Dear design office,

We rent rehabilitation equipment to clinics and nursing homes, and our own technicians maintain and repair it. We need a powered walking trainer: a wheeled standing frame that raises a person from sitting to standing and moves the legs through a stepping pattern. We would take about 300 a year. It should be a middle-priced product.

Users weigh up to 90 kg and are 1.50 to 1.85 m tall. Many transfer from a wheelchair, so the seat may be no higher than 550 mm, and standing up should take at most 35 seconds. Stepping runs from 0 to 16 steps a minute. Each hip should swing through at least 35 degrees and each knee bend at least 40. Therapists also want to train one leg alone, or step backward.

The trainer must pass a 900 mm clear doorway and park in a length of 1.2 m. Nothing may stand above 1.35 m, so that the therapist can reach the user's trunk. One person pushes it, so keep it under 115 kg. It works indoors on 24 V and must run 3.5 hours on a charge.

An emergency stop must not depend on software. If power fails, staff must be able to get the user seated and out by hand. Where moving parts close on anything, we want the 25 mm finger gap of ISO 13854. Whatever touches the user must wipe clean or come off for washing.

Our technicians carry ordinary hand tools and should be able to change any drive on site within half a day.

The manufacturer is a general equipment builder with machining, sheet metal, tube work, welding and painting. It buys in castings, mouldings, forgings, sewn goods, electronics and standard drives.

Regards,
Fleet manager

## Design

**One foot carries everything**

The worst case is not a calm stride. It is a 90 kg user, say 900 N, who puts his whole weight on one foot. I take a thigh of 430 mm, 491 mm from knee to sole and the weight under the shank. At the rear of the stride the foot is 430 × sin 14° + 491 × sin 30° = 350 mm behind the hip, which makes 315 N m there. With the knee bent the shank leans back up to 36 degrees. The foot is then 491 × sin 36° = 289 mm behind the knee, so 260 N m there.

A motor at each hip and knee is the obvious layout. It needs four drives of that size, two of them swinging with the legs, and cables across the hips. I prefer one crank per leg that works both joints. Two independent cranks still allow one leg alone, both together, or backward stepping.

The crank has a 29 mm throw. A coupler of 83 mm swings the thigh, and a long link of 406 mm bends the knee later in the turn. The thigh's lever is 94 mm, which gives 23 degrees forward and 16.5 back, 39 in all. The knee goes from 0 to 45. At either end of the hip's swing, crank and coupler are in line, so the coupler puts hardly any torque on the motor there.

The gearmotor is a bought 24 V, 250 W worm unit, 90 N m rated and 100 peak at 12 rpm. I estimate a need of 68 N m with the weight under the shank and 99 with it at the strap. The second is above the rating and barely under the peak, and a fully lengthened leg takes it past the peak. The motor then stalls and its worm holds the leg. Speed is just enough too. At 16 steps a minute a stride lasts 7.5 s, and the swing takes 215 degrees of crank in 3 s, which is 12 rpm.

**Keeping the rods off the gearbox**

The knee link carries 260 N m / 53 mm = 4.9 kN. Its push also drives the leg rearward, and I estimate that the coupler must hold 400 N m at the hip: 400 N m / 94 mm = 4.3 kN. A user who stands on the strap, 90 mm behind the shank, of a fully lengthened leg brings the link to 900 N × 394 mm / 52 mm = 6.8 kN, and the coupler to an estimated 5.6. If the crank hung on the gearbox's 25 mm shaft, the link would act 58 mm from the gearbox: 4.9 kN × 58 mm / 1,534 mm³ = 185 MPa, reversing at a keyway. So the crank runs in its own double-row 40 × 68 × 21 bearing, in a housing on a 10 mm S355 drive plate. The gearbox gives only torque. Its key sees 8 kN on 120 mm², 67 MPa.

The same plate holds the hip shaft, on which the thigh turns on two 6006 bearings 58 mm apart. The rods' forces therefore close within one plate, and the whole drive is built on the bench.

Link and coupler lie side by side on a one-piece 42CrMo4 crank. The link shares its plane with one ear of the thigh's fork, so it bows 21 mm forward to pass it. It is S355, as the bow bends: about 110 MPa at 4.9 kN and 153 at 6.8.

**A seat that leaves the rear open**

The user comes in from behind. A lifting post behind the seat would stand in the way, so the saddle hangs from the front. Two guard rails join the columns, two struts run back between the user's knees, and the saddle's arm turns at their end. The price, with the user on the cushion's rear edge, is 900 N × 0.870 m = 783 N m on the rails. They are 40 × 20 × 3 tube in S355, with a 6 mm doubler behind the drilled middle. I estimate 160 MPa there, still to be load-tested.

A bought 6 kN actuator pushes on an 86.6 mm arm. With the user on the cushion's rear edge it needs 900 × 490 / 86.6 = 5.1 kN. Its 140 mm stroke at 5 mm/s takes 28 s and turns the seat into an upright pad behind the hips.

Tipping backward needs a look, because the lowered seat reaches behind the castors. With the castors turned forward, a user on the rear edge sits 220 mm behind their contact. The machine's own 113 kg must then be centred at least 0.18 m ahead of it. Columns and hip drives, the heaviest groups, are centred more than 0.3 m ahead. The whole machine's centre is still to be worked out.

**Fitting 1.50 to 1.85 m**

Knee height is about 0.285 of stature. With 25 mm for the shoe, that is 452 to 552 mm. From knee to sole the shank telescopes from 448 to 552 mm and is clamped by a hand lever. The slider's slot is 112 mm long, as 108 would end 4 mm short for the tallest. The cuff slides on the shank with a lever of its own. Raised, its wrap passes 3 mm inside the knee plate, so that plate's bolts are sunk. Both tubes are slotted, and the foot sits 114 mm inboard of them, so they twist as well as bend. They are S355. I estimate 240 MPa in the worst pose, about 1.5 times under yield. A load on the strap of a fully lengthened leg must prove that, and the clamp's grip.

The thigh stays at 430 mm. A second telescope there would change the linkage. At about 0.245 of stature, users' thighs measure 368 to 453 mm, so a short user's hip sits up to 62 mm low. The thigh isn't strapped, but the mismatch stays open.

The foot tray goes on either way round with the same four screws. As fitted, its round wall is at the front. A user held by the calf cuffs needs it turned, with the wall behind the heel and the strap over the forefoot.

**Making 300 a year**

Cast hip housings and a cast base would need patterns, and every change would cost one. At this volume I use tube, plate and sheet. The frame is mostly 50 × 25 × 2.5 mm S235 tube, sawn or bent and then welded. Bend radii stay at one and a half tube widths or more. Bolts through the frame's tubes pass steel sleeves, so that tightening doesn't crush the walls. Most brackets are laser-cut plate, and covers are 1.5 and 2 mm DC01 sheet. Machining is kept mostly for cranks, shafts, hubs and bearing seats. The cushion is moulded foam on plywood. Motors, actuator, wheels, bearings, bushes, levers and electronics are bought.

**Wiring, assembly and repair**

No cable crosses a leg joint. Hip looms, actuator lead and battery lead plug into the console's rear face. Hips have M16 sockets, the lift M14 and the battery M20, so different kinds can't be swapped.

The front base joins the side frames. Rear legs, wheels and guard rails follow, then hip drives, thighs, shanks and hip covers. Saddle lift, console, battery and side covers come last. Rear legs, guard, lift bracket and console are bolted on, so a bent one can be replaced. A hip cover comes off with six M4 screws and one M8. The hip drive comes out inward as a unit. Its plate carries the hip shaft, so the thigh must come off first.

**Against the brief**

- **User weight, 90 kg:** missed on a fully lengthened leg, otherwise to be tested. The sums hold with the weight under the shank, but a user on the strap of a fully lengthened leg can stall the motor. It takes a stronger gearmotor, its torque worked out for that leg, with bridges to match, at a cost in mass and current. It can't just be longer, as it must stay 25 mm from the swinging thigh. The link also tilts the crank bearing with 4.9 kN × 45 mm = 220 N m, and with more in that case. Its maker must confirm that it bears both.
- **Stature:** the shank covers it. The fixed thigh is to be tested with short users, and needs the telescope if it strains them. Only 377 mm is free between the screw heads on the hip covers, which will be tight for broad hips. The buyer must say how broad, and the hip drives may have to move outward.
- **Steps:** hip 39 degrees and knee 45, over the 35 and 40 asked, met. One leg alone and backward stepping are met, as each crank has its own reversible motor. 16 steps a minute takes the motors' full 12 rpm, so it is missed on a low battery. At 21 V they give about 12 × 21/24 = 10.5 under the same load, so the stronger ones must reach 12 there, which is to be tested.
- **Seat and lift:** 494 mm high, under 550, met. Standing up takes 28 s, or about 28 × 24/21 = 32 on a low battery. That is under 35, but must be timed with 90 kg aboard.
- **Doorway:** 800 mm over handset and bolt heads, and 886 with both castor pedals swung outward, under 900. Met.
- **Length and height:** 1,072 mm parked with the seat down, and 1,203 mm high, under 1,200 and 1,350. Met.
- **Mass:** 113 kg is specified, which is my estimate of all the pieces and only 2 kg under the limit. Heavier motors may force savings elsewhere. To be tested by weighing the first unit.
- **Running time:** to be tested. The battery and every drive are 24 V, as asked. Seven cells at 3.6 V and 25 Ah hold 630 Wh. At a mean 140 W that is 4.5 h when new. A 20 Ah pack would give 3.6 h when new and fall short with age, but this one, worn to 80%, still holds 504 Wh. That is enough only if the stronger motors keep the mean draw under 504 / 3.5 = 144 W, which must be measured.
- **Emergency stop:** met. Either button drops the motor relay and shuts off every motor bridge without software.
- **Power failure:** works by hand, with a delay, but isn't safe yet. A red lever lets the saddle down, and a hexagon key winds the legs. If a leg stops at its rearmost, the saddle halts about 20 degrees up until that leg is wound clear. So that it can't press on the user's calf, the lever needs a lock that opens only with both legs clear, still to be worked out.
- **Finger gap:** missed. The hip covers' slots end more than 25 mm beyond the thigh's and link's swing. Cuffs that shifted sideways could come within 7 mm of the saddle lift's pins, so each is fixed 20 mm further out, which makes 7 + 20 = 27 mm. But the thigh's slot stays open, with the crank 75 mm above it. A wipe-clean gaiter round thigh and link must close the slot, and open to let the hip cover off. As the saddle rises, the actuator closes to about 9 mm under the lower strut, which needs a guard at each side. The link's lower eye passes the thigh's knee boss at 55.3 − 18 − 15 = 22.3 mm, so the eye must be trimmed by 3 mm.
- **Cleaning:** met. Calf wraps unscrew, foot straps pull out, and the cushion's skin wipes clean.
- **Drive change in half a day:** to be tested.
- **Price:** not costed. Parts and hours must be added up, and the buyer asked for a ceiling.

The model that follows doesn't have the gaiters, the actuator's guards, the trimmed links, the lever lock or the stronger hip motors yet. They must be put right before we release it.

design.py (build123d, millimetres) builds the pieces and their assembly, and ends with product, the parts list, where each made piece names the folder of its shop programs. Its other words: bodies: what moves as one, the first standing still; joins: how the copies of a body hold; joints: a tree, each at 0 in the pose drawn; stops: copies that meet at the end of a range; loops: pins that close a linkage; cables: drawn only; order: each copy with the way it comes from, and how far; show: about six seconds of the product at work; carries: the load of its use; yearly: how many are made in a year; spec: the ratings, loads, sizes and flows of such a product; drives: what moves each axis; tools: tool points with their payload. Part 1 of 4:

FILE: design.py
"""Powered lower-limb gait training walker. y = 0 is the front of the columns; the user's left is +x."""

import math

from build123d import *


SIDES = (1, -1)
CLEAR = {3: 3.4, 4: 4.5, 5: 5.5, 6: 6.6, 8: 9, 10: 11}  # ISO 273 medium
SINK = 2.24  # ISO 10642 head, times the thread
LEAD_IN, EDGE_BREAK = 0.5, 0.3
BLIND_M4, BLIND_M5, BLIND_M8 = (4, 9, 3.3, 12), (5, 11, 4.2, 15), (8, 18, 6.8, 23)  # thread, its depth, tap drill, its depth
RIVET_NUT = {4: (6, 9, 11.5), 5: (7, 10, 13.5)}  # countersunk, in tube walls: hole, head, length
CLINCH_NUT = {3: (4.2, 6.3, 1.5), 4: (5.4, 7.9, 2)}  # in sheet: hole, body across and high
CLIP_GROOVE = {10: (9.6, 1.1), 12: (11.5, 1.1), 30: (28.6, 1.6), 40: (37.5, 1.85)}  # DIN 471: across and wide

# Frame tube and base
TUBE_W, TUBE_H, TUBE_R = 50, 25, 3
WALL = 2.5
FRAME_X = 360
FRAME_IN, FRAME_OUT = FRAME_X - TUBE_W / 2, FRAME_X + TUBE_W / 2
BASE_TOP = 140
BASE_Z, BASE_LOW = BASE_TOP - TUBE_H / 2, BASE_TOP - TUBE_H
RAIL_FRONT, RAIL_REAR = -120, 246
BASE_FRONT, BASE_REAR = -312, 596
BASE_BEND = 75  # one and a half widths is the bender's least radius
FLANGE_T, FLANGE_W, FLANGE_H, FLANGE_OUT = 6, 66, 48, 1
SLEEVE_T, SLEEVE_L, SLEEVE_H, SLEEVE_PLAY = 4, 45, 40, 1
SLEEVE_W = TUBE_W + SLEEVE_PLAY + 2 * SLEEVE_T
JOINT_HOLES = (12, 33)
FRONT_JOINT, REAR_JOINT = RAIL_FRONT - FLANGE_T, RAIL_REAR + FLANGE_T

# Wheels
WHEEL_D, WHEEL_W, WHEEL_Y = 75, 32, -237
FORK_T, FORK_L, FORK_BACK = 4, 50, 20
FORK_W = TUBE_W - 2 * TUBE_R
FORK_GAP = FORK_W - 2 * FORK_T
CASTOR_Y, CASTOR_TRAIL, CASTOR_W, CASTOR_TURN = 545, 30, 26, 35
CASTOR_STEM, STEM_HOLE = 12, 12.5  # M12 stem
CLOSE_M8, VENT = 8.5, 6
CASTOR_NUT_D, CASTOR_NUT_HOLE = 20, 20.5  # a boss, welded into the leg, ground flush and then tapped
CRUSH_D, CRUSH_HOLE = 12, 12.2  # sleeves that take the bolts' squeeze inside the tubes, TIG-welded and ground flush

# Columns
COLUMN_D, COLUMN_TOP, COLUMN_BEND = 240, 1120, 60
SHOULDER_R = COLUMN_BEND + TUBE_H / 2
SHOULDER_Z = COLUMN_TOP - SHOULDER_R
HOLE_X, HOLE_LOW, HOLE_PITCH, HOLE_COUNT = 350, 420, 60, 8
SIDE_T = 1.5
SIDE_SCREWS = [(y, z) for y in (TUBE_H / 2, COLUMN_D - TUBE_H / 2) for z in (170, 510, 810)] + [(y, 1099) for y in (42, COLUMN_D - 42)]
BRACE_Y, BRACE_KNEE, BRACE_ANGLE, BRACE_BEND = -100, 382, 55, 60
HANDLE_D, HANDLE_WALL, HANDLE_BEND, CAP_T = 25, 2, 38, 2
HANDLE_Z, HANDLE_END, HANDLE_SLOPE = 1190, 180, 30
FOOT_T, FOOT_W, FOOT_ARC, FOOT_SCREW_X, FOOT_SCREW_ARC = 4, 48, 19, 17, 13
FOOT_NUT_SINK = 0.2  # the rivet nuts' heads lie under the shoulder's curve
HANDLE_LEG = (HANDLE_Z - SHOULDER_Z) / math.sin(math.radians(HANDLE_SLOPE)) - SHOULDER_R - FOOT_T
LOOP_X, LOOP_LOW, LOOP_SPAN, LOOP_REACH = 365, 908, 138, 85
BATTERY, BATTERY_PAD = (24, 180, 370), (20, 100, 5)
TRAY_T, TRAY_LID = 1.5, 29.5
BATTERY_PLUG, PLUG_SEAT = (15.6, 8.2, 23), 7  # XT60

# Guard rails
GUARD_H, GUARD_W, GUARD_X, GUARD_Y, GUARD_BEND = 40, 20, 369, -135, 45
GUARD_WALL = 3
GUARD_Z = (570, 690)
GUARD_PLATE = (48, 204, 8)
GUARD_MID = sum(GUARD_Z) / 2
GUARD_BOLT_SPAN = 3 * HOLE_PITCH
STRUT_BOLTS = (62, 20)
DOUBLER, DOUBLER_TIP = (220, GUARD_H, 6), (55, 16)  # backs the rail where it is drilled; its ends taper

# Saddle lift
PIVOT = Vector(0, 245, 605)
STRUT, STRUT_PLATE = 30, (84, 40, 10)
DOUBLER_Y = GUARD_Y + GUARD_W / 2 + DOUBLER[2]
STRUT_FROM = DOUBLER_Y + STRUT_PLATE[2]
NOSE_Y, NOSE_W, NOSE_R = 170, 27, 20
STRUT_TO = (589, 622)  # heights of the struts at the nose
CHEEK_T = 5
ACTUATOR_PIN = Vector(0, -108, 518)
LEVER, LEVER_ANGLE = 100, 240  # an arm of 86 mm with the seat down, where the load is greatest
LEVER_PIN = PIVOT + Vector(0, math.cos(math.radians(LEVER_ANGLE)), math.sin(math.radians(LEVER_ANGLE))) * LEVER
ACTUATOR_L = (LEVER_PIN - ACTUATOR_PIN).length
STROKE, ROD_D = 140, 25
RELEASE_AT, RELEASE_RISE = Vector(-36, 72, 0), 18  # the quick release's spindle, on the actuator's gear case behind the lower rail
RELEASE_L, RELEASE_T, RELEASE_HUB, RELEASE_PADDLE, RELEASE_PIN = 56, 6, 18, (26, 8, 20), 8
LIFT_MOTOR = (13, 38)
ARM_BEND = 75
ARM_WALL = 3
SEAT_DROP, SEAT_FRONT, SEAT_L = 150, 195, 295
ARM_PATH = [(0, 12, -34), (0, 55, -SEAT_DROP - STRUT / 2), (0, 410, -SEAT_DROP - STRUT / 2)]
SEAT_W, SEAT_R = (158, 192), 30
PAN_T, PAN_IN, SEAT_BOARD_T, SEAT_BOARD_IN, CUSHION_T = 3, 6, 12, 10, 36
SEAT_SCREWS = [(x, y) for x in (-45, 45) for y in (45, 245)]

# Console, in its own tilted frame: y = 0 is its rear face, z = 0 the underside of its rim
CONSOLE_AT, CONSOLE_TILT = (0, -25, 1025), 20
CONSOLE_D, RIM_BEND, SKIN, CONSOLE_RETURN = 205, 55, 2, 22
RIM_X, RIM_Y = FRAME_OUT - TUBE_H / 2, TUBE_H / 2 - CONSOLE_D
BRACKET_D, BRACKET_LOW, BRACKET_R = 30, 890, 14
CONSOLE_BOLTS = (915, 975)
RIM_SCREWS = [(x, RIM_Y) for x in (-294, 0, 294)]
RETURN_SCREWS = [(x, -13) for x in (-338, 0, 338)]
POSTS = [(x, y) for x in (-244, 244) for y in (-150, -36)]
POST_D = 10
SCREEN_Y, SCREEN_GLASS = -96, (155, 87)
SCREEN_BODY, SCREEN_STUDS = (167, 102), (179, 70)  # round a 7 inch panel of 165 x 100
SCREEN_BEZEL = (186, 110)  # 9.5 wider at each side, to cover its studs, and 4 at the front and rear
STOP_AT = [(side * 290, -145) for side in SIDES]
SWITCH_AT, SWITCH_CUT = (-290, -62), (28.5, 22)
INLET_AT, INLET_D, INLET_SCREWS = (-165, -115), 24, 38
JACK_AT, JACK_D = (176, -87), 12
LOOM_X = {"left hip": 268, "actuator": 312, "right hip": -268, "battery": -312}  # sockets in the rear face
HIP_SHELL, LIFT_SHELL, SUPPLY_SHELL = (16, 0), (14, 120), (20, 240)  # thread and the key's angle: no plug fits a socket of another kind
LOOM_SHELLS = {"left hip": HIP_SHELL, "actuator": LIFT_SHELL, "right hip": HIP_SHELL, "battery": SUPPLY_SHELL}
LOOM_SOCKET_L, LOOM_KEY, LOOM_PLUG_TAIL = 16, 2, (30, 0, -15)
BOARD, BOARD_Y, BOARD_LIFT = (220, 116, 1.6), -98, 10
BOARD_HOLE = 3.2
BOARD_HOLES = [(x, y) for x in (-100, 100) for y in (-47, 47)] + [(0, 0)]
SOCKETS = {  # the plugs at the board's two ends: which end, and y on the board
    "switch": (-1, 36), "right hip": (-1, 18), "battery": (-1, -4), "inlet": (-1, -21), "right stop": (-1, -35),
    "left hip": (1, 26), "handset": (1, 4), "actuator": (1, -14), "left stop": (1, -35),
}
MOTOR_PLUGS, PLUG_PITCH, PEG_D, PEG_IN = {"left hip": 5, "right hip": 5, "actuator": 4}, 4.2, 3, 6.6  # Molex Mini-Fit Jr. 5569, columns of pins
PLUG_Z, LOOM_D = BOARD_LIFT + BOARD[2] + 4.5, 7
LOOM_CLAMPS = {"left hip": (200, -72), "actuator": (195, -112), "right hip": (-190, -80), "battery": (-215, -92)}
HANDSET, HANDSET_AT = (20, 52, 135), (-42, 1003)

# Hip drive
HIP, KNEE, CRANK = Vector(0, 245, 1050), Vector(0, 245, 620), Vector(0, 152, 1027)
THROW, CRANK_ANGLE = 29, 22
HEEL_STRIKE, TOE_OFF, STANCE = -58, 87, 0.6  # the crank's turn from home with the foot foremost and rearmost, and the share of a stride's time between them
CRANK_PIN = CRANK + Vector(0, math.cos(math.radians(CRANK_ANGLE)), math.sin(math.radians(CRANK_ANGLE))) * THROW
EAR_PIN, LUG_PIN = HIP + Vector(0, -32, -88), KNEE + Vector(0, -54, 12)
COUPLER_L, LINK_L = (EAR_PIN - CRANK_PIN).length, (LUG_PIN - CRANK_PIN).length
HOUSING_X, HOUSING_Y, HOUSING_Z, HOUSING_R, HOUSING_RETURN = 196, (25, 333), (903, 1087), 18, 18  # the rear edge stays 28 mm from the thigh
FLOOR_FRONT, FLOOR_TOP = HOUSING_Y[0] + SKIN / 2 + HOUSING_RETURN, HOUSING_Z[0] + SKIN
FINGER_GAP, FLOOR_PLAY = 27, 3  # from a moving piece to a steel edge of the floor that it nears, and to one that it runs along
LINK_SLOT_END, THIGH_SLOT_END, FLOOR_SCREW_Y = 52, 142, 130  # each slot ends over 25 mm ahead of its piece's swing
FLOOR_OUT, LIP, LIP_GAP = 300, (40, 96, 3), 2
BACK_T, BACK_WINDOW, MOTOR_WAY = 6, (55, 206, 1079), (30, 948, 973)  # the window widens below, round the motor
BACK_X = FRAME_IN - BACK_T
TAB_W, TAB_L, FRONT_TAB, REAR_TABS = 24, 36, (15, 975), (304, (960, 1010))
GROMMET_AT, GROMMET_HOLE = (308, 942), 25
LOOM_SLOT = 10  # lets the cover off the loom
BATTERY_LEAD_Y, BATTERY_SOCKET_Y = 40, 47  # the lead passes between the column's post and the motor
DRIVE_X, DRIVE_T = 288, 10
DRIVE_TOP, TOP_SCREWS = HOUSING_Z[1] - SKIN, (110, 200)
DRIVE_OUTLINE = [(29, DRIVE_TOP), (29, 986), (112, 986), (112, FLOOR_TOP), (305, FLOOR_TOP), (293, 945), (293, DRIVE_TOP)]  # backs the thigh's whole swing, so that it shears past no edge
PILLARS = [(42, 1058), (42, 1004), (278, 1060), (260, 930)]
PILLAR_D, PILLAR_SPIGOT, PILLAR_L = 20, 12, BACK_X - DRIVE_X - DRIVE_T
GEARBOX_W, GEARBOX_SCREWS, PILOT_L, WORM_OFFSET, NECK_D = 72, (56, 70), 3, 67, 56
GEARBOX_X = DRIVE_X + DRIVE_T
MOTOR_D, MOTOR_Z, MOTOR_CAP = 78, (798, 955), 36
MOTOR_AT = (GEARBOX_X + GEARBOX_W / 2, CRANK.Y - WORM_OFFSET)  # over 25 mm from the thigh at the end of its swing
OUTPUT_D, KEY, KEY_SEAT, KEYWAY = 25, (40, 8, 7), 4, 3.3  # DIN 6885 key, and its depth in shaft and hub
CRANK_T, CRANK_HUB, CRANK_EYE, END_WASHER = 12, 24, 18, (28, 4)
CRANK_BEARING, CRANK_SEALS = (40, 68, 21), (48, 60)  # 3008, double row: it takes the rods' forces off the gearbox
CRANK_BEARING_X = GEARBOX_X - PILOT_L - CRANK_BEARING[2]
JOURNAL_D, CRANK_COLLAR_D, PIN_FILLET = CRANK_BEARING[0] + 0.01, 46, 1.2  # k5
CASE_D, CASE_FLANGE, CASE_LIP, CASE_SPIGOT = 76, (100, 10), 2, 9.5  # the crank bearing's housing
CASE_SEAT_D, CASE_NOSE = CRANK_BEARING[1] - 0.02, DRIVE_X - CRANK_BEARING_X + CASE_LIP  # N7
PILOT_D, PILOT_ROOM = CRANK_BEARING[1] - 0.06, 0.7  # the gearbox's pilot stays clear of the bearing on the thinnest plate
SENSOR, SENSOR_GAP, SENSOR_SCREWS, SENSOR_LIFT = (10, 30, 18), 2, 10, 20
SENSOR_X, SENSOR_REACH = DRIVE_X - SENSOR_LIFT - SENSOR[0] / 2, THROW + CRANK_EYE + SENSOR_GAP + SENSOR[1] / 2
SENSOR_RISE = 30  # ahead of and above the crank, beyond a finger's reach from the floor's slots
BEARING, SEALS = (30, 55, 13), (38, 49)  # 6006
HUB_D, HUB_L, BEARING_GAP = 65, 78, 45
HUB_SEAT_D, SHAFT_D = BEARING[1] - 0.02, BEARING[0] - 0.02  # N7 and g6
COLLAR_D, COLLAR_L, SHAFT_FILLET, SHAFT_FLANGE, SHAFT_FLATS = 36, 9, 0.8, (48, 8), 41
SHAFT_THREAD, SHAFT_TAIL, SHAFT_NOSE_D, THREAD_RELIEF, RELIEF_D = 16, 34, 28, 3.15, 13
SHAFT_HOLE, SHAFT_SEAT, SHAFT_SEAT_D = 20, 8, 19.96
DISC_D, DISC_T = 60, 3

# Legs
LEG_X = 260
LEG_IN, LEG_OUT = LEG_X - TUBE_W / 2, LEG_X + TUBE_W / 2
BEARING_X = (DRIVE_X - COLLAR_L, DRIVE_X - COLLAR_L - BEARING[2] - BEARING_GAP)
HUB_SHOULDERS = (LEG_OUT - BEARING_X[0] + BEARING[2], LEG_OUT - BEARING_X[1])
CLIP_AT = COLLAR_L + 2 * BEARING[2] + BEARING_GAP + 0.1
SHAFT_L = DRIVE_X - HOUSING_X - SKIN
PIN_D, SMALL_PIN_D, LARGE_PIN_D = 12, 10, 20
BUSH_WALL = {PIN_D: 1, LARGE_PIN_D: 1.5}  # dry bushes to ISO 3547, wall and flange
BUSH_SEAT = {pin: pin + 2 * wall for pin, wall in BUSH_WALL.items()}
PIN_HOLE, SMALL_PIN_HOLE, KNEE_HOLE, EAR_HOLE = PIN_D + 0.2, SMALL_PIN_D + 0.2, PIN_D + 0.1, PIN_D + 0.1
PIN_PLAY, END_PLAY = 0.04, 0.3
BOSS_D, BOSS_L = 30, 51.6
THIGH_WALL = 3
LINK_T, LINK_W, LINK_EYE, LINK_X = 10, 26, 18, 235
LINK_BOW, LINK_BOW_AT, LINK_BOW_END, LINK_BOW_R = 24, 80, 140, 50  # inside the cover it bows forward, and stays 25 mm from the thigh's ear
ROD_PITCH = LINK_T + BUSH_WALL[LARGE_PIN_D] + END_PLAY  # link and coupler lie side by side, close to the crank's web
COUPLER_X, CRANK_X, CRANK_PIN_L = LINK_X + ROD_PITCH, LINK_X + 2 * ROD_PITCH, 2 * ROD_PITCH + END_PLAY
JOURNAL = (CRANK_BEARING_X - CRANK_X, CRANK_BEARING_X - CRANK_X + CRANK_BEARING[2])
CRANK_L = JOURNAL[1] + 6
EAR_R, EAR_T, OUTER_EAR_T, EAR_X, EAR_SPAN = 13, 8, 5, 237.3, 25  # the coupler's fork
EAR_PAD = (TUBE_W, 84, 5)  # leads the fork's pull into the thigh's side walls
KNEE_T, PACKER_T, KNEE_BOLTS = 8, 2, (-33, -58)
KNEE_IN, KNEE_OUT = LEG_IN - PACKER_T - KNEE_T, LEG_OUT + PACKER_T + KNEE_T
KNEE_PLATE_LOW = -72
LUG_SEAT = 3  # the sleeve stands in a bored seat of the knee plate
LUG_X = KNEE_IN + KNEE_T - LUG_SEAT
LUG_SLEEVE_L = LINK_X + LINK_T + END_PLAY - LUG_X
SHANK_WALL, SHANK_Z, SLOT_W = 2, (-405, -24), 8.5
CUFF_SLOT, FOOT_CLAMP = (-215, -72), -383
SLIDER, SLIDER_L, SLIDER_LOW, SLIDER_SLOT = (40, 20), 225, 126, (64, 176)
SLIDER_Y = KNEE.Y + TUBE_H / 2 - SHANK_WALL - SLIDER[1] / 2
SHOE, SHOE_LOW = (2.5, 14, 130), 92
LINING, LINING_T, LINING_SQUEEZE = (30, 45), 1, 0.1  # the lever squeezes the lining
NUT_BAR = (35, 90, 12)
CUFF_BAR, KEEPER_RISE = (40, 30, 20), 11
SHANK_BLOCK = (45.4, 20, 45)  # takes the squeeze of the knee plates' bolts
FOOT_X, FOOT_PLATE_T, FOOT_NECK = 146, 12, 40
FOOT_W2, TOE, HEEL, TOE_R, HEEL_R, SKIRT_H, SKIRT_T, FOOT_TRAY_T = 58, -122, 185, 55, 18, 36, 2, 3
TRAY_CREASE, TRAY_LIP = 138, 15
TRAY_SCREWS = [(x, y) for x in (-37, 37) for y in (-54, 20)]  # the tray also goes on turned round, its wall behind the heel and its strap over the forefoot
TRAY_SLOT, BRACKET_Y = 24, (-66, 32)
BRACKET_WINDOW = (54, 58, 8)  # lightens the bracket under the tray
TRAY_SIDE = [(-65, 0), (-65, 72), (-30, 72), (10, 24), (45, 24), (58, 50), (122, 50), (130, 18), (130, 0)]
STRAP_W, STRAP_T, STRAP_Y, STRAP_SLOT_Z, STRAP_SLOT_H, STRAP_TOP = 50, 2, 90, 39, 5, 68
CUFF_Z = {1: 420, -1: 440}
CUFF_X, CUFF_ARM_T, CUFF_ARM_H, CUFF_FRONT, CUFF_TIP = 138, 6, 50, 149, 70  # the belts stay 27 mm from the saddle lift's pins
CUFF_ARM_GAP, CUFF_PIN = 3, 18
WING_HOLE, WING_SCREWS = 5.5, 80
CUFF_PLATE_T, CUFF_PLATE_H, CUFF_WING = 4, 110, 28
WRAP, WRAP_T, PAD_T, WRAP_R, WRAP_RISE = (168, 176, 140), 2, 10, 60, 4
BELT_W, BELT_DROP = 38, 15

LOW = (Align.CENTER, Align.CENTER, Align.MIN)
HIGH = (Align.CENTER, Align.CENTER, Align.MAX)


# ---------------------------------------------------------------- sketches and features that many pieces share


def facing(at, way, across=None):
    """The place whose z axis points the given way."""
    return Location(Plane(origin=at, z_dir=way, x_dir=across))


def box_section(width, height, wall):
    with BuildSketch() as section:
        RectangleRounded(width, height, TUBE_R)
        RectangleRounded(width - 2 * wall, height - 2 * wall, max(TUBE_R - wall, 0.5), mode=Mode.SUBTRACT)
    return section.sketch


def round_section(diameter, wall):
    with BuildSketch() as section:
        Circle(diameter / 2)
        Circle(diameter / 2 - wall, mode=Mode.SUBTRACT)
    return section.sketch


def bent_tube(path, radius, section):
    """A tube along the corners of a flat path; the section's width lies in the plane of the bends."""
    a, b, c = (Vector(p) for p in path[:3])
    heading = (b - a).normalized()
    with BuildPart() as tube:
        with BuildLine():
            FilletPolyline(*path, radius=radius)
        with BuildSketch(Plane(origin=a, z_dir=heading, x_dir=(c - b) - heading * (c - b).dot(heading))):
            add(section)
        sweep()
    return tube.part


def strip(corners, radii, thickness):
    """Bent sheet seen on edge, from the corners and radii of its middle line."""
    points = [Vector(*p) for p in corners]
    ways = [(b - a).normalized() for a, b in zip(points, points[1:])]
    lefts = [Vector(-w.Y, w.X) for w in ways]
    mitres = [lefts[0], *((a + b) / (1 + a.dot(b)) for a, b in zip(lefts, lefts[1:])), lefts[-1]]
    hands = [math.copysign(1, a.cross(b).Z) for a, b in zip(ways, ways[1:])]
    faces = {off: [p + m * off for p, m in zip(points, mitres)] for off in (thickness / 2, -thickness / 2)}
    with BuildSketch() as edge_on:
        with BuildLine():
            for off, line in faces.items():
                FilletPolyline(*line, radius=[r - hand * off for r, hand in zip(radii, hands)])
            for end in (0, -1):
                Line(*(line[end] for line in faces.values()))
        make_face()
    return edge_on.sketch


def hull(*circles):
    """The outline that wraps circles (u, v, radius), given anticlockwise."""
    with BuildSketch() as outline:
        touching = []
        for (u0, v0, r0), (u1, v1, r1) in zip(circles, circles[1:] + circles[:1]):
            out = math.atan2(v1 - v0, u1 - u0) - math.acos((r0 - r1) / math.hypot(u1 - u0, v1 - v0))
            touching += [(u + r * math.cos(out), v + r * math.sin(out)) for u, v, r in ((u0, v0, r0), (u1, v1, r1))]
        Polygon(*touching, align=None)
        for u, v, r in circles:
            with Locations((u, v)):
                Circle(r)
    return outline.sketch


def rounded(corners, radius):
    with BuildSketch() as outline:
        with BuildLine():
            FilletPolyline(*corners, radius=radius, close=True)
        make_face()
    return outline.sketch


def holes(points, diameter):
    """Round holes in the sketch that is open."""
    with Locations(*points):
        Circle(diameter / 2, mode=Mode.SUBTRACT)


def bores(places, diameter, depth):
    """Holes in the part that is open, from each place down its z axis."""
    with Locations(*places):
        Cylinder(diameter / 2, depth, align=HIGH, mode=Mode.SUBTRACT)


def tapped(place, thread, depth, core, drilled):
    """A blind thread with the drilled hole and its point below it."""
    with Locations(place):
        Cylinder(thread / 2, depth, align=HIGH, mode=Mode.SUBTRACT)
        Cylinder(core / 2, drilled, align=HIGH, mode=Mode.SUBTRACT)
        with Locations((0, 0, -drilled)):
            Cone(0, core / 2, 0.3 * core, align=HIGH, mode=Mode.SUBTRACT)


def sunk(places, thread, depth):
    with Locations(*places):
        CounterSinkHole(CLEAR[thread] / 2, SINK * thread / 2, depth, counter_sink_angle=90)


def rivet_holes(places, thread, deeper=0.0):
    hole, head, _ = RIVET_NUT[thread]
    with Locations(*places):
        CounterSinkHole(hole / 2, head / 2 + deeper, 2 * WALL, counter_sink_angle=90)


def seats(places, diameter, depth):
    """Holes that are reamed to H7, with a lead-in."""
    with Locations(*places):
        CounterSinkHole(diameter / 2, diameter / 2 + LEAD_IN, depth, counter_sink_angle=90)


def turned(profile):
    """A round piece about z from its (radius, z) corners."""
    with BuildPart() as piece:
        with BuildSketch(Plane.XZ):
            Polygon(*profile, align=None)
        revolve(axis=Axis.Z)
    return piece.part


def ring(bore, outside, length, edge=0.0):
    with BuildPart() as piece:
        Cylinder(outside / 2, length, align=LOW)
        Hole(bore / 2)
        if edge:
            chamfer(piece.edges().filter_by(GeomType.CIRCLE), edge)
    return piece.part


def circle_at(piece, diameter, z):
    return piece.edges().filter_by(GeomType.CIRCLE).filter_by(lambda e: abs(2 * e.radius - diameter) < 0.001 and abs(e.arc_center.Z - z) < 0.001)


def clip_groove(shaft, z):
    """A circlip's groove in the part that is open, from z upward."""
    across, wide = CLIP_GROOVE[shaft]
    with Locations((0, 0, z)):
        add(ring(across, shaft + 1, wide), mode=Mode.SUBTRACT)


def mirrored(piece):
    with BuildPart() as other:
        add(mirror(piece, about=Plane.YZ, mode=Mode.PRIVATE))
    return other.part


def from_crank(points):
    return [(y - CRANK.Y, z - CRANK.Z) for y, z in points]


# ---------------------------------------------------------------- base

BASE_PATH = [(-FRAME_X, 0, 0), (-FRAME_X, BASE_FRONT - FRONT_JOINT, 0), (FRAME_X, BASE_FRONT - FRONT_JOINT, 0), (FRAME_X, 0, 0)]


def make_front_base():
    with BuildPart() as base:
        add(bent_tube(BASE_PATH, BASE_BEND, box_section(TUBE_W, TUBE_H, WALL)))
        for diameter, depth in ((CLEAR[8], TUBE_W), (CRUSH_HOLE, WALL)):
            bores([facing((side * FRAME_OUT, -y, 0), (side, 0, 0)) for side in SIDES for y in JOINT_HOLES], diameter, depth)
    return base.part


def make_side_rail():
    with BuildPart() as rail:
        with BuildSketch(Plane.XZ):
            add(box_section(TUBE_W, TUBE_H, WALL))
        extrude(amount=RAIL_FRONT - RAIL_REAR)
    return rail.part


def make_rear_leg():
    with BuildPart() as leg:
        with BuildSketch(Plane.XZ):
            add(box_section(TUBE_W, TUBE_H, WALL))
        extrude(amount=REAR_JOINT - BASE_REAR)
        for diameter, depth in ((CLEAR[8], TUBE_W), (CRUSH_HOLE, WALL)):
            bores([facing((TUBE_W / 2, y, 0), (1, 0, 0)) for y in JOINT_HOLES], diameter, depth)
        bores([(0, CASTOR_Y - REAR_JOINT, TUBE_H / 2)], STEM_HOLE, TUBE_H)
        bores([facing((0, CASTOR_Y - REAR_JOINT, -TUBE_H / 2), (0, 0, -1))], CASTOR_NUT_HOLE, WALL)
    return leg.part


def make_joint_flange():
    with BuildPart() as flange:
        with BuildSketch(Plane.XZ):
            RectangleRounded(FLANGE_W, FLANGE_H, 2)
            Circle(VENT / 2, mode=Mode.SUBTRACT)  # vents the rail
        extrude(amount=FLANGE_T / 2, both=True)
    return flange.part


def make_joint_sleeve():
    half, top = (SLEEVE_W - SLEEVE_T) / 2, (TUBE_H + SLEEVE_T) / 2
    low = top + SLEEVE_T / 2 - SLEEVE_H
    with BuildPart() as sleeve:
        with BuildSketch(Plane.XZ):
            add(strip([(-half, low), (-half, top), (half, top), (half, low)], [TUBE_R + (SLEEVE_PLAY + SLEEVE_T) / 2] * 2, SLEEVE_T))
        extrude(amount=-SLEEVE_L)
        fillet(sleeve.edges().filter_by(Axis.X).group_by(Axis.Z)[0].group_by(Axis.Y)[-1], 8)
        bores([facing((SLEEVE_W / 2, y, 0), (1, 0, 0)) for y in JOINT_HOLES], CLEAR[8], SLEEVE_W)
    return sleeve.part


def make_base_sleeve():
    return ring(CLEAR[8], CRUSH_D, TUBE_W - WALL)


def make_wheel_cheek():
    """Two of them under the tube make a front wheel's fork."""
    drop, front, rear = BASE_LOW - WHEEL_D / 2, FORK_BACK - FORK_L / 2, FORK_BACK + FORK_L / 2
    with BuildPart() as cheek:
        with BuildSketch(Plane.YZ):
            add(hull((0, -drop, 13), (rear - 10, -30, 10), (front + 10, -30, 10)))
            Polygon((front, 0), (front, -30), (rear, -30), (rear, 0), align=None)
            holes([(0, -drop)], CLOSE_M8)
        extrude(amount=FORK_T / 2, both=True)
    return cheek.part


def make_castor_nut():
    return ring(CASTOR_STEM, CASTOR_NUT_D, TUBE_H - WALL)


# ---------------------------------------------------------------- columns

COLUMN_PATH = [(0, y, z) for y, z in ((TUBE_H / 2, BASE_TOP), (TUBE_H / 2, COLUMN_TOP - TUBE_H / 2), (COLUMN_D - TUBE_H / 2, COLUMN_TOP - TUBE_H / 2), (COLUMN_D - TUBE_H / 2, BASE_TOP))]
BRACE_REACH = -BRACE_Y + TUBE_H / 2  # the bent blank runs past the column's face and is milled back to it
BRACE_PATH = [(0, BRACE_Y, 0), (0, BRACE_Y, BRACE_KNEE - BASE_TOP), (0, BRACE_Y + BRACE_REACH, BRACE_KNEE - BASE_TOP + BRACE_REACH / math.tan(math.radians(BRACE_ANGLE)))]
LOOP_PATH = [(0, 0, 0), (0, LOOP_REACH, 0), (0, LOOP_REACH, LOOP_SPAN), (0, 0, LOOP_SPAN)]
HANDLE_PATH = [(0, 0, 0), (0, 0, HANDLE_LEG), (FRAME_X - HANDLE_END - CAP_T, 0, HANDLE_LEG)]
COLUMN_HOLES = [(HOLE_X, HOLE_LOW + k * HOLE_PITCH) for k in range(HOLE_COUNT)] + [(RIM_X, z) for z in CONSOLE_BOLTS]
SHOULDER = Location((0, SHOULDER_R, SHOULDER_Z), (90 - HANDLE_SLOPE, 0, 0))  # z runs up the handle's leg


def foot_screws(radius):
    return [Rot(turn, 0, 0) * Pos(x, 0, radius) for x in (-FOOT_SCREW_X, FOOT_SCREW_X) for turn in (-FOOT_SCREW_ARC, FOOT_SCREW_ARC)]


def make_left_column():
    with BuildPart() as column:
        add(bent_tube(COLUMN_PATH, COLUMN_BEND, box_section(TUBE_H, TUBE_W, WALL)))
        for diameter, depth in ((CLEAR[8], TUBE_H), (CRUSH_HOLE, WALL)):
            bores([facing((x - FRAME_X, 0, z), (0, -1, 0)) for x, z in COLUMN_HOLES], diameter, depth)
        rivet_holes([facing((TUBE_W / 2, y, z), (1, 0, 0)) for y, z in SIDE_SCREWS], 4)
        rivet_holes([SHOULDER * place for place in foot_screws(SHOULDER_R)], 5, FOOT_NUT_SINK)
    return column.part


def make_right_column():
    return mirrored(make_left_column())


def make_column_sleeve():
    return ring(CLEAR[8], CRUSH_D, TUBE_H - WALL)


def make_brace():
    with BuildPart() as brace:
        add(bent_tube(BRACE_PATH, BRACE_BEND, box_section(TUBE_H, TUBE_W, WALL)))
        split(bisect_by=Plane.XZ, keep=Keep.TOP)
    return brace.part


def make_side_cover():
    with BuildPart() as cover:
        with BuildSketch(Plane.YZ):
            add(rounded([(1, BASE_TOP + 4), (COLUMN_D - 1, BASE_TOP + 4), (COLUMN_D - 1, COLUMN_TOP - 1), (1, COLUMN_TOP - 1)], [3, 3, SHOULDER_R - 1, SHOULDER_R - 1]))
            holes(SIDE_SCREWS, CLEAR[4] + 0.5)
        extrude(amount=SIDE_T)
    return cover.part


def make_loop_handle():
    return bent_tube(LOOP_PATH, HANDLE_BEND, round_section(HANDLE_D, HANDLE_WALL))


def make_top_handle():
    return bent_tube(HANDLE_PATH, HANDLE_BEND, round_section(HANDLE_D, HANDLE_WALL))


def make_handle_cap():
    with BuildPart() as cap:
        Cylinder(HANDLE_D / 2, CAP_T, align=LOW)
    return cap.part


def make_handle_foot():
    with BuildPart() as foot:
        with BuildSketch(Plane.XZ.rotated((FOOT_ARC, 0, 0))):
            with Locations((0, SHOULDER_R + FOOT_T / 2)):
                Rectangle(FOOT_W, FOOT_T)
        revolve(axis=Axis((0, 0, 0), (-1, 0, 0)), revolution_arc=2 * FOOT_ARC)
        bores(foot_screws(SHOULDER_R + 2 * FOOT_T), CLEAR[5], 3 * FOOT_T)
        bores([(0, 0, SHOULDER_R + 2 * FOOT_T)], VENT, 3 * FOOT_T)  # vents the handle
    return foot.part


def make_battery_tray():
    """Wall and lid of the battery's room between the posts."""
    top = BATTERY[2] + BATTERY_PAD[2] + TRAY_T / 2
    with BuildPart() as tray:
        with BuildSketch(Plane.XZ):
            add(strip([(TRAY_T / 2, 0), (TRAY_T / 2, top), (TRAY_T - TRAY_LID, top)], [1.5 * TRAY_T], TRAY_T))
        extrude(amount=COLUMN_D / 2 - TUBE_H, both=True)
        with BuildSketch(Plane.XY.offset(top)):
            with Locations((-TRAY_LID, BATTERY_SOCKET_Y - COLUMN_D / 2)):
                SlotOverall(50, 16)
        extrude(amount=TRAY_T, both=True, mode=Mode.SUBTRACT)
    return tray.part


# ---------------------------------------------------------------- guard rails and saddle lift

GUARD_PATH = [(-GUARD_X, -GUARD_PLATE[2], 0), (-GUARD_X, GUARD_Y, 0), (GUARD_X, GUARD_Y, 0), (GUARD_X, -GUARD_PLATE[2], 0)]
STRUT_HOLES = [(x * STRUT_BOLTS[0] / 2, z * STRUT_BOLTS[1] / 2) for x in SIDES for z in SIDES]


def make_guard_rail():
    with BuildPart() as rail:
        add(bent_tube(GUARD_PATH, GUARD_BEND, box_section(GUARD_W, GUARD_H, GUARD_WALL)))
        bores([facing((x, GUARD_Y - GUARD_W / 2, z), (0, -1, 0)) for x, z in STRUT_HOLES], CLEAR[8], GUARD_W)
        bores([facing((x, GUARD_Y + GUARD_W / 2, z), (0, 1, 0)) for x, z in STRUT_HOLES], CRUSH_HOLE, GUARD_WALL)
    return rail.part


def make_rail_sleeve():
    return ring(CLEAR[8], CRUSH_D, GUARD_W - GUARD_WALL)


def make_rail_doubler():
    """Welded all round on the rail's rear face, over the sleeves."""
    end, edge, (taper, tip) = DOUBLER[0] / 2, DOUBLER[1] / 2, DOUBLER_TIP
    half = [(end - taper, -edge), (end, -tip / 2), (end, tip / 2), (end - taper, edge)]
    with BuildPart() as doubler:
        with BuildSketch(Plane.XZ):
            add(rounded(half + [(-x, -z) for x, z in half], 6))
            holes(STRUT_HOLES, CLEAR[8])
        extrude(amount=DOUBLER[2])
    return doubler.part


def make_guard_plate():
    with BuildPart() as plate:
        with BuildSketch(Plane.XZ):
            RectangleRounded(*GUARD_PLATE[:2], 4)
            holes([(HOLE_X - FRAME_X, end * GUARD_BOLT_SPAN / 2) for end in SIDES], CLEAR[8] + 1)
            holes([(GUARD_X - FRAME_X, z - GUARD_MID) for z in GUARD_Z], VENT)  # vent the rails
        extrude(amount=GUARD_PLATE[2])
    return plate.part


def make_strut_plate():
    with BuildPart() as plate:
        with BuildSketch(Plane.XZ):
            RectangleRounded(*STRUT_PLATE[:2], 3)
            holes(STRUT_HOLES, CLEAR[8])
            Circle(VENT / 2, mode=Mode.SUBTRACT)  # vents the strut
        extrude(amount=STRUT_PLATE[2])
    return plate.part


def strut_line(level):
    """Length and slope of the lower (0) or upper (1) strut."""
    run, rise = NOSE_Y - STRUT_FROM, STRUT_TO[level] - GUARD_Z[level]
    return math.hypot(run, rise), math.degrees(math.atan2(rise, run))


def strut(level):
    length, slope = strut_line(level)
    lean = STRUT * math.tan(math.radians(slope))
    with BuildPart() as tube:
        with BuildSketch(Plane.XZ):
            add(box_section(STRUT, STRUT, WALL))
        extrude(amount=2 * length, both=True)
        with BuildSketch(Plane.YZ):
            Polygon((-lean, -STRUT), (length - lean, -STRUT), (length + lean, STRUT), (lean, STRUT), align=None)
        extrude(amount=STRUT, both=True, mode=Mode.INTERSECT)
    return tube.part


def make_lower_strut():
    return strut(0)


def make_upper_strut():
    return strut(1)


def make_pivot_nose():
    front = NOSE_Y - PIVOT.Y + 3
    with BuildPart() as nose:
        with BuildSketch():
            add(hull((0, 0, NOSE_R), (front, STRUT_TO[1] - PIVOT.Z + 18, 3), (front, STRUT_TO[0] - PIVOT.Z - 18, 3)))
        extrude(amount=NOSE_W)
        seats([(0, 0, NOSE_W), facing((0, 0, 0), (0, 0, -1))], BUSH_SEAT[PIN_D], NOSE_W / 2)
    return nose.part


def make_actuator_ear():
    with BuildPart() as ear:
        with BuildSketch(Plane.YZ):
            add(hull((0, 0, 14), (56, 60, 4), (20, 57, 4)))
            holes([(0, 0)], SMALL_PIN_HOLE)
        extrude(amount=CHEEK_T / 2, both=True)
    return ear.part


def make_saddle_arm():
    return bent_tube(ARM_PATH, ARM_BEND, box_section(STRUT, STRUT, ARM_WALL))


def make_arm_cheek():
    pin = LEVER_PIN - PIVOT
    with BuildPart() as cheek:
        with BuildSketch(Plane.YZ):
            add(hull((0, 0, 22), (pin.Y, pin.Z, 16), (35, -104, 10)))
            holes([(0, 0)], PIN_HOLE)
            holes([(pin.Y, pin.Z)], SMALL_PIN_HOLE)
        extrude(amount=CHEEK_T / 2, both=True)
    return cheek.part


def seat_outline(inset):
    front, rear = (w / 2 - inset for w in SEAT_W)
    return rounded([(-front, inset), (front, inset), (rear, SEAT_L - inset), (-rear, SEAT_L - inset)], SEAT_R - inset)


def make_saddle_pan():
    with BuildPart() as pan:
        with BuildSketch():
            add(seat_outline(PAN_IN))
            holes(SEAT_SCREWS, CLEAR[6] + 0.4)
        extrude(amount=PAN_T)
    return pan.part


def make_saddle_board():
    """Carries the cushion."""
    with BuildPart() as board:
        with BuildSketch():
            add(seat_outline(SEAT_BOARD_IN + 0.3))
            holes(SEAT_SCREWS, 9)
        extrude(amount=SEAT_BOARD_T)
    return board.part


def make_saddle_cushion():
    """Self-skinned polyurethane foam."""
    with BuildPart() as cushion:
        extrude(seat_outline(0), amount=CUSHION_T, taper=3)
        fillet(cushion.faces().sort_by(Axis.Z)[-1].edges(), 16)
        extrude(seat_outline(SEAT_BOARD_IN - 0.5), amount=SEAT_BOARD_T, taper=2, mode=Mode.SUBTRACT)
    return cushion.part


# ---------------------------------------------------------------- console

RIM_PATH = [(x, y, TUBE_W / 2) for x, y in ((-RIM_X, 0), (-RIM_X, RIM_Y), (RIM_X, RIM_Y), (RIM_X, 0))]
CONSOLE = Location(CONSOLE_AT, (-CONSOLE_TILT, 0, 0))
CONSOLE_TOP = TUBE_W + SKIN


def console_outline(inset, rear):
    side, front, corner = FRAME_OUT - inset, inset - CONSOLE_D, RIM_BEND + TUBE_H / 2 - inset
    return rounded([(-side, front), (side, front), (side, rear), (-side, rear)], [corner, corner, 1, 1])


def make_console_rim():
    with BuildPart() as rim:
        add(bent_tube(RIM_PATH, RIM_BEND, box_section(TUBE_H, TUBE_W, WALL)))
        rivet_holes([facing((x, y, 0), (0, 0, -1)) for x, y in RIM_SCREWS], 4)
    return rim.part


def make_console_top():
    half = SKIN / 2
    with BuildPart() as top:
        with BuildSketch(Plane.XY.offset(TUBE_W)):
            add(console_outline(3, -2 * SKIN))
            with Locations((0, SCREEN_Y)):
                RectangleRounded(SCREEN_BODY[0] + 1, SCREEN_BODY[1] + 1, 1, mode=Mode.SUBTRACT)
                with GridLocations(*SCREEN_STUDS, 2, 2):
                    Circle(CLEAR[3] / 2, mode=Mode.SUBTRACT)
            holes(STOP_AT, 16.2)
            with Locations(SWITCH_AT):
                Rectangle(*SWITCH_CUT, mode=Mode.SUBTRACT)
        extrude(amount=SKIN)
        with BuildSketch(Plane.YZ):
            add(strip([(-10, TUBE_W + half), (-half, TUBE_W + half), (-half, half), (-CONSOLE_RETURN, half)], [1.5 * SKIN] * 2, SKIN))
        extrude(amount=RIM_X - TUBE_H / 2 - 0.5, both=True)
        for name, x in LOOM_X.items():
            bores([facing((x, 0, CONSOLE_TOP / 2), (0, 1, 0))], LOOM_SHELLS[name][0] + 0.3, SKIN)
        bores([(x, y, SKIN) for x, y in RETURN_SCREWS], CLINCH_NUT[4][0], SKIN)
    return top.part


def make_console_bottom():
    with BuildPart() as bottom:
        with BuildSketch():
            add(console_outline(1, -1))
            holes(RIM_SCREWS + RETURN_SCREWS + POSTS, CLEAR[4] + 1)
            holes([(x, y + BOARD_Y) for x, y in BOARD_HOLES], CLEAR[3])
            holes([INLET_AT], INLET_D + 0.5)
            holes([(INLET_AT[0], INLET_AT[1] + end * INLET_SCREWS / 2) for end in SIDES], CLINCH_NUT[3][0])
            holes([JACK_AT], JACK_D + 0.3)
        extrude(amount=-SKIN)
    return bottom.part


def make_console_post():
    with BuildPart() as post:
        Cylinder(POST_D / 2, TUBE_W, align=LOW)
        chamfer(post.edges().filter_by(GeomType.CIRCLE), LEAD_IN)
        tapped(facing((0, 0, 0), (0, 0, -1)), *BLIND_M4)
    return post.part


def make_console_bracket():
    """x lies along the product's y and y upward; the rim's end is welded to the slope."""
    peak = (CONSOLE * Pos(0, 0, TUBE_W)).position
    heel = CONSOLE_AT[2] - (BRACKET_D + CONSOLE_AT[1]) / math.tan(math.radians(CONSOLE_TILT))
    corners = [(0, BRACKET_LOW), (0, SHOULDER_Z), (peak.Y, peak.Z), (-BRACKET_D, heel), (-BRACKET_D, BRACKET_LOW)]
    with BuildPart() as bracket:
        with BuildSketch():
            add(rounded([(y, z - BRACKET_LOW) for y, z in corners], [1, 5, 1, 5, BRACKET_R]))
        extrude(amount=TUBE_H)
        bores([facing((0, z - BRACKET_LOW, TUBE_H / 2), (1, 0, 0)) for z in CONSOLE_BOLTS], CLEAR[8], BRACKET_D)
    return bracket.part


def make_controller_board():
    with BuildPart() as board:
        with BuildSketch():
            Rectangle(*BOARD[:2])
            holes(BOARD_HOLES, BOARD_HOLE)
            for name, columns in MOTOR_PLUGS.items():
                end, y = SOCKETS[name]
                holes([(end * (BOARD[0] / 2 - PEG_IN), y + side * PLUG_PITCH * (columns - 1) / 2) for side in SIDES], PEG_D)
        extrude(amount=BOARD[2])
    return board.part


# ---------------------------------------------------------------- hip housing and drive, about the crank's axis

GEARBOX_HOLES = [(y * GEARBOX_SCREWS[0] / 2, z * GEARBOX_SCREWS[1] / 2) for y in SIDES for z in SIDES]
SENSOR_AT = Location(CRANK, (-SENSOR_RISE, 0, 0)) * Pos(0, -SENSOR_REACH, 0)
SENSOR_EYES = [(-7, end * SENSOR_SCREWS / 2) for end in SIDES]
SENSOR_HOLES = [tuple((SENSOR_AT * Pos(0, y, z)).position)[1:] for y, z in SENSOR_EYES]
TAB_HOLES = [(REAR_TABS[0], z) for z in REAR_TABS[1]]
TOP_HOLES, FLOOR_HOLE = [(y, DRIVE_TOP) for y in TOP_SCREWS], (FLOOR_SCREW_Y, FLOOR_TOP)
FLOOR_AT = Vector(HOUSING_X + SKIN, FLOOR_FRONT, FLOOR_TOP - SKIN / 2)

def make_hip_back_plate():
    (front, rear), (low, top), (a, b, lintel), (wide, knee, neck) = HOUSING_Y, HOUSING_Z, BACK_WINDOW, MOTOR_WAY
    corners = [(6, low), (wide, low), (wide, knee), (a, neck), (a, lintel), (b, lintel), (b, low), (rear, low), (rear, top), (215, top), (190, 1103), (55, 1103), (front, top), (6, 1055)]
    with BuildPart() as plate:
        with BuildSketch(Plane.YZ):
            add(rounded(from_crank(corners), [3, 3, 10, 10, 16, 16, 3, 3, HOUSING_R, 10, 10, 10, 10, 10]))
            holes(from_crank(PILLARS), PILLAR_SPIGOT + 0.3)
            holes(from_crank(TAB_HOLES), CLEAR[4] + 1.5)
            holes(from_crank([FRONT_TAB]), 4)
        extrude(amount=BACK_T / 2, both=True)
    return plate.part


def make_pillar():
    with BuildPart() as pillar:
        Cylinder(PILLAR_D / 2, PILLAR_L, align=LOW)
        Cylinder(PILLAR_SPIGOT / 2, BACK_T, align=HIGH)
        chamfer(pillar.faces().sort_by(Axis.Z)[0].edges() + pillar.faces().sort_by(Axis.Z)[-1].edges(), LEAD_IN)
        tapped(Pos(0, 0, PILLAR_L), *BLIND_M8)
    return pillar.part


def make_left_drive_plate():
    with BuildPart() as plate:
        with BuildSketch(Plane.YZ):
            add(rounded(from_crank(DRIVE_OUTLINE), [16, 14, 14, 8, 3, 20, 14]))
            Circle(CASE_D / 2 + 0.15, mode=Mode.SUBTRACT)
            holes(from_crank(SENSOR_HOLES), 3)
            holes(GEARBOX_HOLES, CLEAR[6])
        extrude(amount=DRIVE_T)
        seats([facing(HIP - CRANK, (-1, 0, 0))], SHAFT_HOLE, DRIVE_T)
        sunk([facing((0, y, z), (-1, 0, 0)) for y, z in from_crank(PILLARS)], 8, DRIVE_T)
        for y, z in from_crank(TOP_HOLES):
            tapped(Pos(DRIVE_T / 2, y, z), *BLIND_M4)
        tapped(facing((DRIVE_T / 2, *from_crank([FLOOR_HOLE])[0]), (0, 0, -1)), *BLIND_M4)
    return plate.part


def make_right_drive_plate():
    return mirrored(make_left_drive_plate())


def make_bearing_housing():
    """z = 0 lies on the drive plate; the gearbox's pilot enters the bearing's seat behind it."""
    lip, seat, body, (flange, thick) = CRANK_SEALS[1] / 2, CASE_SEAT_D / 2, CASE_D / 2, CASE_FLANGE
    with BuildPart() as housing:
        add(turned([(seat, -CASE_SPIGOT), (body, -CASE_SPIGOT), (body, 0), (flange / 2, 0), (flange / 2, thick), (body, thick), (body, CASE_NOSE),
                    (lip, CASE_NOSE), (lip, CASE_NOSE - CASE_LIP), (seat, CASE_NOSE - CASE_LIP)]))
        chamfer(housing.faces().sort_by(Axis.Z)[0].edges() + circle_at(housing, CASE_D, CASE_NOSE), LEAD_IN)
        bores([(x, y, thick) for x, y in GEARBOX_HOLES], CLEAR[6], thick)
    return housing.part


def make_crank():
    """Web, hub and pin in one piece; z = 0 is the web's face at the pin, which carries the coupler and the knee link."""
    pin = LARGE_PIN_D - PIN_PLAY
    with BuildPart() as crank:
        extrude(hull((0, 0, CRANK_HUB), (THROW, 0, CRANK_EYE)), amount=CRANK_T, dir=(0, 0, 1))
        Cylinder(CRANK_COLLAR_D / 2, JOURNAL[0], align=LOW)
        Cylinder(JOURNAL_D / 2, CRANK_L, align=LOW)
        with Locations((THROW, 0, 0)):
            Cylinder(pin / 2, CRANK_PIN_L, align=HIGH)
        fillet(circle_at(crank, pin, 0), PIN_FILLET)
        fillet(circle_at(crank, JOURNAL_D, JOURNAL[0]), SHAFT_FILLET)
        chamfer(circle_at(crank, pin, -CRANK_PIN_L) + circle_at(crank, JOURNAL_D, CRANK_L), 2 * LEAD_IN)
        clip_groove(CRANK_BEARING[0], JOURNAL[1])
        seats([(0, 0, CRANK_L)], OUTPUT_D, CRANK_L)
        Box(OUTPUT_D / 2 + KEYWAY, KEY[1], CRANK_L, align=(Align.MAX, Align.CENTER, Align.MIN), mode=Mode.SUBTRACT)  # DIN 6885 keyway
        tapped(facing((THROW, 0, -CRANK_PIN_L), (0, 0, -1)), *BLIND_M5)
    return crank.part


def make_end_washer():
    with BuildPart() as washer:
        Cylinder(END_WASHER[0] / 2, END_WASHER[1], align=LOW)
        sunk([(0, 0, END_WASHER[1])], 5, END_WASHER[1])
    return washer.part


def make_lug_sleeve():
    return ring(8.2, LARGE_PIN_D - PIN_PLAY, LUG_SLEEVE_L, EDGE_BREAK)


SHAFT_NOSE = [  # (radius, z) from the cover's end to the collar
    (SHAFT_NOSE_D / 2 - LEAD_IN, SHAFT_L), (SHAFT_NOSE_D / 2, SHAFT_L - LEAD_IN), (SHAFT_NOSE_D / 2, CLIP_AT + 7), (SHAFT_D / 2, CLIP_AT + 4),
    (SHAFT_D / 2, COLLAR_L), (COLLAR_D / 2, COLLAR_L), (COLLAR_D / 2, SHAFT_FLANGE[1]), (SHAFT_FLANGE[0] / 2, SHAFT_FLANGE[1]), (SHAFT_FLANGE[0] / 2, 0),
]
SHAFT_STUD = [  # and from the threaded end
    (SHAFT_THREAD / 2 - 1.5, -SHAFT_TAIL), (SHAFT_THREAD / 2, 1.5 - SHAFT_TAIL), (SHAFT_THREAD / 2, -SHAFT_SEAT),
    (SHAFT_SEAT_D / 2 - LEAD_IN, -SHAFT_SEAT), (SHAFT_SEAT_D / 2, LEAD_IN - SHAFT_SEAT), (SHAFT_SEAT_D / 2, 0),
]


def make_hip_shaft():
    with BuildPart() as shaft:
        add(turned([(0, -SHAFT_TAIL), *SHAFT_STUD, *SHAFT_NOSE[::-1], (0, SHAFT_L)]))
        fillet(circle_at(shaft, SHAFT_D, COLLAR_L), SHAFT_FILLET)
        clip_groove(BEARING[0], CLIP_AT)
        Box(2 * SHAFT_FLANGE[0], SHAFT_FLATS, 3 * SHAFT_L, mode=Mode.INTERSECT)  # spanner flats
        with Locations((0, 0, -SHAFT_SEAT - THREAD_RELIEF)):
            add(ring(RELIEF_D, COLLAR_D, THREAD_RELIEF), mode=Mode.SUBTRACT)
        tapped(Pos(0, 0, SHAFT_L), *BLIND_M8)
    return shaft.part


def make_left_hip_cover():
    """x = 0 is the face of the back plate."""
    half, width = SKIN / 2, BACK_X - HOUSING_X - SKIN
    front, rear = HOUSING_Y[0] + half - CRANK.Y, HOUSING_Y[1] - half - CRANK.Y
    low, top = HOUSING_Z[0] + half - CRANK.Z, HOUSING_Z[1] - half - CRANK.Z
    tabs = [(front, FRONT_TAB[1], HOUSING_Y[0] + half - FRONT_TAB[0] + 7)] + [(rear, z, TAB_L) for z in REAR_TABS[1]]
    with BuildPart() as cover:
        with BuildSketch(Plane.YZ.offset(-width)):
            add(strip([(front + HOUSING_RETURN, low), (front, low), (front, top), (rear, top), (rear, low - half)], [HOUSING_R - half] * 3, SKIN))
        extrude(amount=width - 0.5)
        for y, z, length in tabs:
            with Locations((0, y, z - CRANK.Z)):
                Box(6 * SKIN, 2 * SKIN, TAB_W + 2 * SKIN, mode=Mode.SUBTRACT)  # bend reliefs
            with BuildSketch(Plane.XY.offset(z - CRANK.Z)):
                add(strip([(-10, y), (-half, y), (-half, y - length)], [1.5 * SKIN], SKIN))
            extrude(amount=TAB_W / 2, both=True)
        bores([facing((0, y, z), (1, 0, 0)) for y, z in from_crank(TAB_HOLES)], CLINCH_NUT[4][0], SKIN)
        bores([facing((0, y, z), (1, 0, 0)) for y, z in from_crank([FRONT_TAB])], CLEAR[4] + 1, SKIN)
        bores([(DRIVE_X + DRIVE_T / 2 - BACK_X, y, z + SKIN) for y, z in from_crank(TOP_HOLES)], CLEAR[4] + 1, SKIN)
        bores([facing((GROMMET_AT[0] - BACK_X, front - half, GROMMET_AT[1] - CRANK.Z), (0, -1, 0))], GROMMET_HOLE, SKIN)
        with Locations((0, front, GROMMET_AT[1] - CRANK.Z)):
            Box(2 * (BACK_X - GROMMET_AT[0]), 2 * SKIN, LOOM_SLOT, mode=Mode.SUBTRACT)
    return cover.part


def make_right_hip_cover():
    return mirrored(make_left_hip_cover())


def make_hip_cover_wall():
    (front, rear), (low, top) = HOUSING_Y, HOUSING_Z
    with BuildPart() as wall:
        with BuildSketch(Plane.YZ):
            add(rounded(from_crank([(front, low), (rear, low), (rear, top), (front, top)]), [HOUSING_R, 2, HOUSING_R, HOUSING_R]))
            holes(from_crank([(HIP.Y, HIP.Z)]), CLEAR[8] + 2)
        extrude(amount=SKIN / 2, both=True)
    return wall.part


def make_hip_cover_floor():
    """Closes the cover round the thigh and the knee link; the drive plate is the outer side of their slot."""
    inner, beside, rear = LINK_X - FLOOR_PLAY, LINK_X + LINK_T + FINGER_GAP, HOUSING_Y[1] - SKIN
    corners = [(FLOOR_AT.X, FLOOR_FRONT), (FLOOR_OUT, FLOOR_FRONT), (FLOOR_OUT, THIGH_SLOT_END), (beside, THIGH_SLOT_END), (beside, LINK_SLOT_END), (inner, LINK_SLOT_END), (inner, rear), (FLOOR_AT.X, rear)]
    with BuildPart() as floor:
        with BuildSketch():
            with Locations((-FLOOR_AT.X, -FLOOR_AT.Y)):
                add(rounded(corners, [1, 1, 4, 4, 3, 3, 1, 1]))
            holes([(MOTOR_AT[0] - FLOOR_AT.X, MOTOR_AT[1] - FLOOR_AT.Y)], MOTOR_D + 2 * FLOOR_PLAY)
            holes([(DRIVE_X + DRIVE_T / 2 - FLOOR_AT.X, FLOOR_SCREW_Y - FLOOR_AT.Y)], CLEAR[4] + 1)
        extrude(amount=SKIN / 2, both=True)
    return floor.part


def make_floor_lip():
    """Closes the floor beside the knee link, and gives way to a finger that the link pushes on to it."""
    with BuildPart() as lip:
        with BuildSketch():
            RectangleRounded(*LIP[:2], 4)
        extrude(amount=LIP[2])
    return lip.part


def make_hip_disc():
    return ring(CLEAR[8], DISC_D, DISC_T)


# ---------------------------------------------------------------- legs


def make_thigh():
    length = HIP.Z - KNEE.Z
    with BuildPart() as thigh:
        extrude(box_section(TUBE_W, TUBE_H, THIGH_WALL), amount=length, dir=(0, 0, -1))
        bores([facing((TUBE_W / 2, 0, 0), (1, 0, 0))], HUB_D, TUBE_W)
        bores([facing((TUBE_W / 2, 0, -length), (1, 0, 0))], BOSS_D, TUBE_W)
    return thigh.part


def make_hip_hub():
    """Each bearing is pressed in from its own end, up to a shoulder."""
    with BuildPart() as hub:
        add(ring(SEALS[1], HUB_D, HUB_L, EDGE_BREAK))
        seats([facing((0, 0, 0), (0, 0, -1))], HUB_SEAT_D, HUB_SHOULDERS[0])
        seats([(0, 0, HUB_L)], HUB_SEAT_D, HUB_L - HUB_SHOULDERS[1])
    return hub.part


def make_knee_boss():
    return ring(BUSH_SEAT[PIN_D], BOSS_D, BOSS_L, EDGE_BREAK)


def make_ear_pad():
    with BuildPart() as pad:
        with BuildSketch(Plane.XZ):
            RectangleRounded(*EAR_PAD[:2], 10)
        extrude(amount=EAR_PAD[2])
    return pad.part


def ear(thickness):
    root = HIP.Y - TUBE_H / 2 - EAR_PAD[2] - EAR_PIN.Y
    with BuildPart() as plate:
        with BuildSketch(Plane.YZ):
            add(hull((0, 0, EAR_R), (root - 1, -24, 1), (root - 1, 24, 1)))
            holes([(0, 0)], EAR_HOLE)
        extrude(amount=thickness / 2, both=True)
    return plate.part


def make_thigh_ear():
    return ear(EAR_T)


def make_outer_ear():
    return ear(OUTER_EAR_T)


def make_coupler():
    """The crank's bush is pressed in from the outer face, the ear's from the inner."""
    with BuildPart() as bar:
        extrude(hull((0, 0, LINK_EYE), (COUPLER_L, 0, EAR_R)), amount=LINK_T, dir=(0, 0, 1))
        seats([(0, 0, LINK_T)], BUSH_SEAT[LARGE_PIN_D], LINK_T)
        seats([facing((COUPLER_L, 0, 0), (0, 0, -1))], BUSH_SEAT[PIN_D], LINK_T)
    return bar.part


def make_knee_link():
    """Its eyes have a lead-in on both faces, so that it serves either leg."""
    eyes = (0, LINK_L)
    with BuildPart() as bar:
        with BuildSketch() as outline:
            add(strip([(0, 0), (LINK_BOW_AT, -LINK_BOW), (LINK_BOW_END, 0), (LINK_L, 0)], [LINK_BOW_R] * 2, LINK_W))
            with Locations(*[(x, 0) for x in eyes]):
                Circle(LINK_EYE)
            fillet(outline.vertices().filter_by(lambda v: abs(v.Y) > 1 and not LINK_EYE < v.X < LINK_L - LINK_EYE), LINK_W)
        extrude(amount=LINK_T, dir=(0, 0, 1))
        seats([place for x in eyes for place in ((x, 0, LINK_T), facing((x, 0, 0), (0, 0, -1)))], BUSH_SEAT[LARGE_PIN_D], LINK_T / 2)
    return bar.part


def knee_holes():
    holes([(0, 0)], KNEE_HOLE)
    holes([(0, z) for z in KNEE_BOLTS], CLOSE_M8)
